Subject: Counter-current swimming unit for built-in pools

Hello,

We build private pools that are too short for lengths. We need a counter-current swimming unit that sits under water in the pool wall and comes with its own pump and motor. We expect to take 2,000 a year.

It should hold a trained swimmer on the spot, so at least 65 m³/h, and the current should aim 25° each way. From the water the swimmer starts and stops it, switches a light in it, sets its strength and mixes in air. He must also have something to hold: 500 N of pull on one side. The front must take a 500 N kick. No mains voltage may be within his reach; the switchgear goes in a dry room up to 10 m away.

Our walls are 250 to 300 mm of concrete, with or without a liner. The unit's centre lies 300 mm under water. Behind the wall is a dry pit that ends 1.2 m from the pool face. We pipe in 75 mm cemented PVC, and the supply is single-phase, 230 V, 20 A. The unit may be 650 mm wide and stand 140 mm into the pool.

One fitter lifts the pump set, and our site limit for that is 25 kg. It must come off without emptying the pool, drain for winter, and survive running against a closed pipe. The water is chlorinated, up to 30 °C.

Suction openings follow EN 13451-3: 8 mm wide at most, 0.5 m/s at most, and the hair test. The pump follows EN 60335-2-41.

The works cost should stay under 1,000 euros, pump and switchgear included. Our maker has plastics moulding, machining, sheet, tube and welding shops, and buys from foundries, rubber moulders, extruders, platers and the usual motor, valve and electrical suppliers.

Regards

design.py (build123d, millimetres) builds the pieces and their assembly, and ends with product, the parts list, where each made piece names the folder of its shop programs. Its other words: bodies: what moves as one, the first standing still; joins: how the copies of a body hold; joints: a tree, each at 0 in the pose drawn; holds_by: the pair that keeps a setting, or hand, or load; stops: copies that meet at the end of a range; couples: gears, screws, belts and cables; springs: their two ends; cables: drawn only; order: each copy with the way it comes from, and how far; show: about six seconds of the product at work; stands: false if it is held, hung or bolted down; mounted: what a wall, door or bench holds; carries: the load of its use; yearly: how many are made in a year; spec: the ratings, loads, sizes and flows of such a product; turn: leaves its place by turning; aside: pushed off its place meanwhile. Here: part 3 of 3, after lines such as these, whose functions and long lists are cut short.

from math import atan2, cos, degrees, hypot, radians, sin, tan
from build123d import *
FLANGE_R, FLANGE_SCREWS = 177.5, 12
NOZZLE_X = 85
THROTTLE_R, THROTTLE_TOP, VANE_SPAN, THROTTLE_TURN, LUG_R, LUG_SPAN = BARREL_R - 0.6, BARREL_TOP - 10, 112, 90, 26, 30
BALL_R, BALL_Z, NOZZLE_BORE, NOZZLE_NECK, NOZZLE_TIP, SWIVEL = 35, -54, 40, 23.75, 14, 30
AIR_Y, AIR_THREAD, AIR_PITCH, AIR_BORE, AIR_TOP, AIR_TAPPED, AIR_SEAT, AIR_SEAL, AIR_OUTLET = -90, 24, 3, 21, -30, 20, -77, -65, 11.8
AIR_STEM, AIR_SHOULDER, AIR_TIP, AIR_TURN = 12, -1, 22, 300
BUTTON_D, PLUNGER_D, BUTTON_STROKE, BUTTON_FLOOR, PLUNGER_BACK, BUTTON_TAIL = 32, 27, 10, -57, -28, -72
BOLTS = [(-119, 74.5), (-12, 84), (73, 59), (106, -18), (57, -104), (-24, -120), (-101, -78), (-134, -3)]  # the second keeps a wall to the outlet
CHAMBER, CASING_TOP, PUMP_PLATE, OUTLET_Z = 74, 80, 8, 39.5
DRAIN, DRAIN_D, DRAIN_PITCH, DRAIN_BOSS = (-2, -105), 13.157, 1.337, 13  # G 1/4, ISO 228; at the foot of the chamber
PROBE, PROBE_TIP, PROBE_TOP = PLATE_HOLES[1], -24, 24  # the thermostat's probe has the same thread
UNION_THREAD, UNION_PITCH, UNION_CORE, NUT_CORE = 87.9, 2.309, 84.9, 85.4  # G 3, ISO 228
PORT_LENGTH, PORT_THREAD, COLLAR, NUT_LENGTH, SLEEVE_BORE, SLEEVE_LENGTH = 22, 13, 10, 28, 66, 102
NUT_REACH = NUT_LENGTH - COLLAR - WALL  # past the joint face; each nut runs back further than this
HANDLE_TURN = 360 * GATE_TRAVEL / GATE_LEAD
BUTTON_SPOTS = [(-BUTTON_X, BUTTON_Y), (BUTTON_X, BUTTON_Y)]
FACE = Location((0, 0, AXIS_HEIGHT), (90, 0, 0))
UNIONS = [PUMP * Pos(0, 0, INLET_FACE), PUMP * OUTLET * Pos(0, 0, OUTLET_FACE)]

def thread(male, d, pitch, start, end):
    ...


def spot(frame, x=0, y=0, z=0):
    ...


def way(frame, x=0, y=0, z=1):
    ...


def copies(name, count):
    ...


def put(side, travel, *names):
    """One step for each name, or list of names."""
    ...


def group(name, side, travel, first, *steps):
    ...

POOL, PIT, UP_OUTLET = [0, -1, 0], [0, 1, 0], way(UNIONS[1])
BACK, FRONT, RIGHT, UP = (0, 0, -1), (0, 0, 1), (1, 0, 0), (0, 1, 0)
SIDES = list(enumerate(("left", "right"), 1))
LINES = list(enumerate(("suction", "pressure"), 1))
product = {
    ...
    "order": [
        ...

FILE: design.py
        *group("nozzle unit", POOL, 320, "Nozzle housing-1",
               *group("throttle", PIT, 200, "Throttle-1", *put(POOL, 40, "Throttle spindle-1"), *put(POOL, 110, "Spindle O-ring-1", "Friction ring-1")),
               *put(POOL, 140, "Carrier-1", "Spindle washer-1"), *put([0, 0, 1], 30, "Spindle clip-1"),
               *put(POOL, 110, copies("Nozzle", 2), copies("Ball seat", 2), copies("Nozzle retainer", 2), copies("Retainer screw", 8), "Lamp-1", copies("Lamp screw", 2)),
               *group("air plug", POOL, 100, "Air spindle-1", *put(PIT, 40, "Air O-ring-1"))),
        *put(POOL, 320, copies("Floor screw", 10), "Suction grille-1", copies("Grille washer", 4), copies("Grille screw", 4), "Trim-1", "Light cover-1", copies("Cover screw", 4), "Flow knob-1", "Air knob-1"),
        *[step for k, side in SIDES for step in (
            {"group": f"{side} button", "steps": [
                {"put": [f"Button body-{k}"]}, *put(POOL, 60, f"Button bellows-{k}", f"Button plunger-{k}", f"Button bezel-{k}"), *put(PIT, 60, f"Button O-ring-{k}", f"Tube clip-{k}")]},
            {"put": [f"@{side} button"], "turn": {"at": spot(FACE, *BUTTON_SPOTS[k - 1]), "axis": POOL, "angle": 90}, "from": POOL, "travel": 200})],
        # The pipes are cemented from the wall outward; the pump slides up to its two unions last, while their nuts are run back
        *put(PIT, 100, "Pipe-1", ["Valve body-1", "Valve gate-1", "Valve spindle-1"], "Suction hose-1", "Pipe socket-1"),
        *group("inlet union", PIT, 100, "Inlet sleeve-1", *put(POOL, 130, "Union nut-1"), *put(PIT, 40, "Union O-ring-1")),
        *put(PIT, 100, "Pipe-2", ["Valve body-2", "Valve gate-2", "Valve spindle-2"], "Pressure hose-1"),
        *group("outlet union", PIT, 100, "Outlet sleeve-1", *put(UP_OUTLET, 70, "Union nut-2", "Elbow-1"), *put(way(UNIONS[1], *BACK), 40, "Union O-ring-2")),
        {"group": "pump set", "steps": [
               {"put": ["Motor frame-1", "Motor shaft-1", "Motor cowl-1", "Terminal lid-1", "Capacitor-1", *copies("Capacitor strap", 2)]},
               *put(POOL, 90, "Slinger-1", "Rear plate-1", copies("Motor screw", 4), "Seal plate-1", ["Shaft seal seat-1", "Shaft seal head-1"]),
               *group("impeller", POOL, 90, "Impeller insert-1", *put(POOL, 70, "Impeller-1", "Impeller shroud-1")),
               *put(POOL, 90, "Casing O-ring-1"),
               *group("casing", POOL, 100, "Pump casing-1", *put(POOL, 40, "Pump port-1"), *put(UP_OUTLET, 40, "Pump port-2")),
               *put(POOL, 130, "Front plate-1", copies("Casing bolt", len(BOLTS)), "Drain gasket-1", "Drain plug-1", "Probe gasket-1", "Temperature probe-1")]},
        {"put": ["@pump set"], "from": PIT, "travel": 200, "aside": {f"Union nut-{k + 1}": way(union, z=NUT_REACH + 0.2) for k, union in enumerate(UNIONS)}},
        *put(PIT, 100, "Control box-1"),
    ],
    "show": [
        {"move": {"right button": BUTTON_STROKE, "left button": BUTTON_STROKE}, "seconds": 0.5},
        {"move": {"right button": 0, "left button": 0}, "light": True, "seconds": 0.5},
        {"move": {"pump": 1080, "left jet.tilt": 25, "right jet.lean": 25, "air": AIR_TURN}, "seconds": 1.5, "steady": True},
        {"move": {"pump": 2160, "left jet.tilt": -20, "right jet.lean": -20, "flow": THROTTLE_TURN}, "seconds": 1.5, "steady": True},
        {"move": {"pump": 3240, "left jet.tilt": 0, "right jet.lean": 0, "flow": 0, "air": 0}, "seconds": 1.5, "steady": True},
        {"move": {"pressure handle": 540, "suction handle": 540}, "seconds": 1},
    ],
    "carries": [{"on": [grip], "newtons": 500, "way": POOL} for grip in copies("Grip", 2)],
    "spec": {
        "volts": 230, "watts": 3900, "ip": 55, "rpm": 2850, "use": "wet", "celsius": [0, 40], "size": [585, None, 474],  # IP55 is the motor's
        "flows": [{"of": "water", "bar": 1.6, "in": spot(UNIONS[0]), "out": spot(FACE, NOZZLE_X, 0, NOZZLE_TIP - 5), "bore": 30,
                   "open": {f"{line} handle": 0 for _, line in LINES}, "shut": {f"{line} handle": HANDLE_TURN for _, line in LINES}}],
        "loads": [{"in": "Pump casing-1", "bar": 1.6}, {"in": "Nozzle housing-1", "bar": 1.6}, {"joint": "pump", "newton_metres": 10}],
        "work": [{"drive": f"{side} button", "by": "finger", "out": f"{side} button", "travel": BUTTON_STROKE} for _, side in SIDES],
        "mates": [["Wall housing-1", f"PCD {2 * FLANGE_R:.0f}"]],
    },
    "stands": False,
    "mounted": ["Wall housing-1", "Motor frame-1", "Control box-1"],  # cast into the pool's wall, bolted to a plinth and screwed to the pit's wall; the anchors are left out
}
product["pieces"]["Trim"]["set"] = True
product["pieces"]["Pump port"]["threads"] = [thread(True, UNION_THREAD, UNION_PITCH, (0, 0, 0), (0, 0, -PORT_THREAD))]
product["pieces"]["Union nut"]["threads"] = [thread(False, UNION_THREAD, UNION_PITCH, (0, 0, -1), (0, 0, -NUT_REACH))]
product["pieces"]["Pump casing"]["threads"] = [thread(False, DRAIN_D, DRAIN_PITCH, (*place, CASING_TOP), (*place, CASING_TOP - DRAIN_BOSS)) for place in (DRAIN, PROBE)]
product["pieces"]["Air spindle"]["threads"] = [thread(True, AIR_THREAD, AIR_PITCH, (0, 0, 0), (0, 0, AIR_TOP - 16))]
product["pieces"]["Carrier"]["threads"] = [thread(False, AIR_THREAD, AIR_PITCH, (0, AIR_Y, AIR_TOP), (0, AIR_Y, AIR_TOP - AIR_TAPPED))]
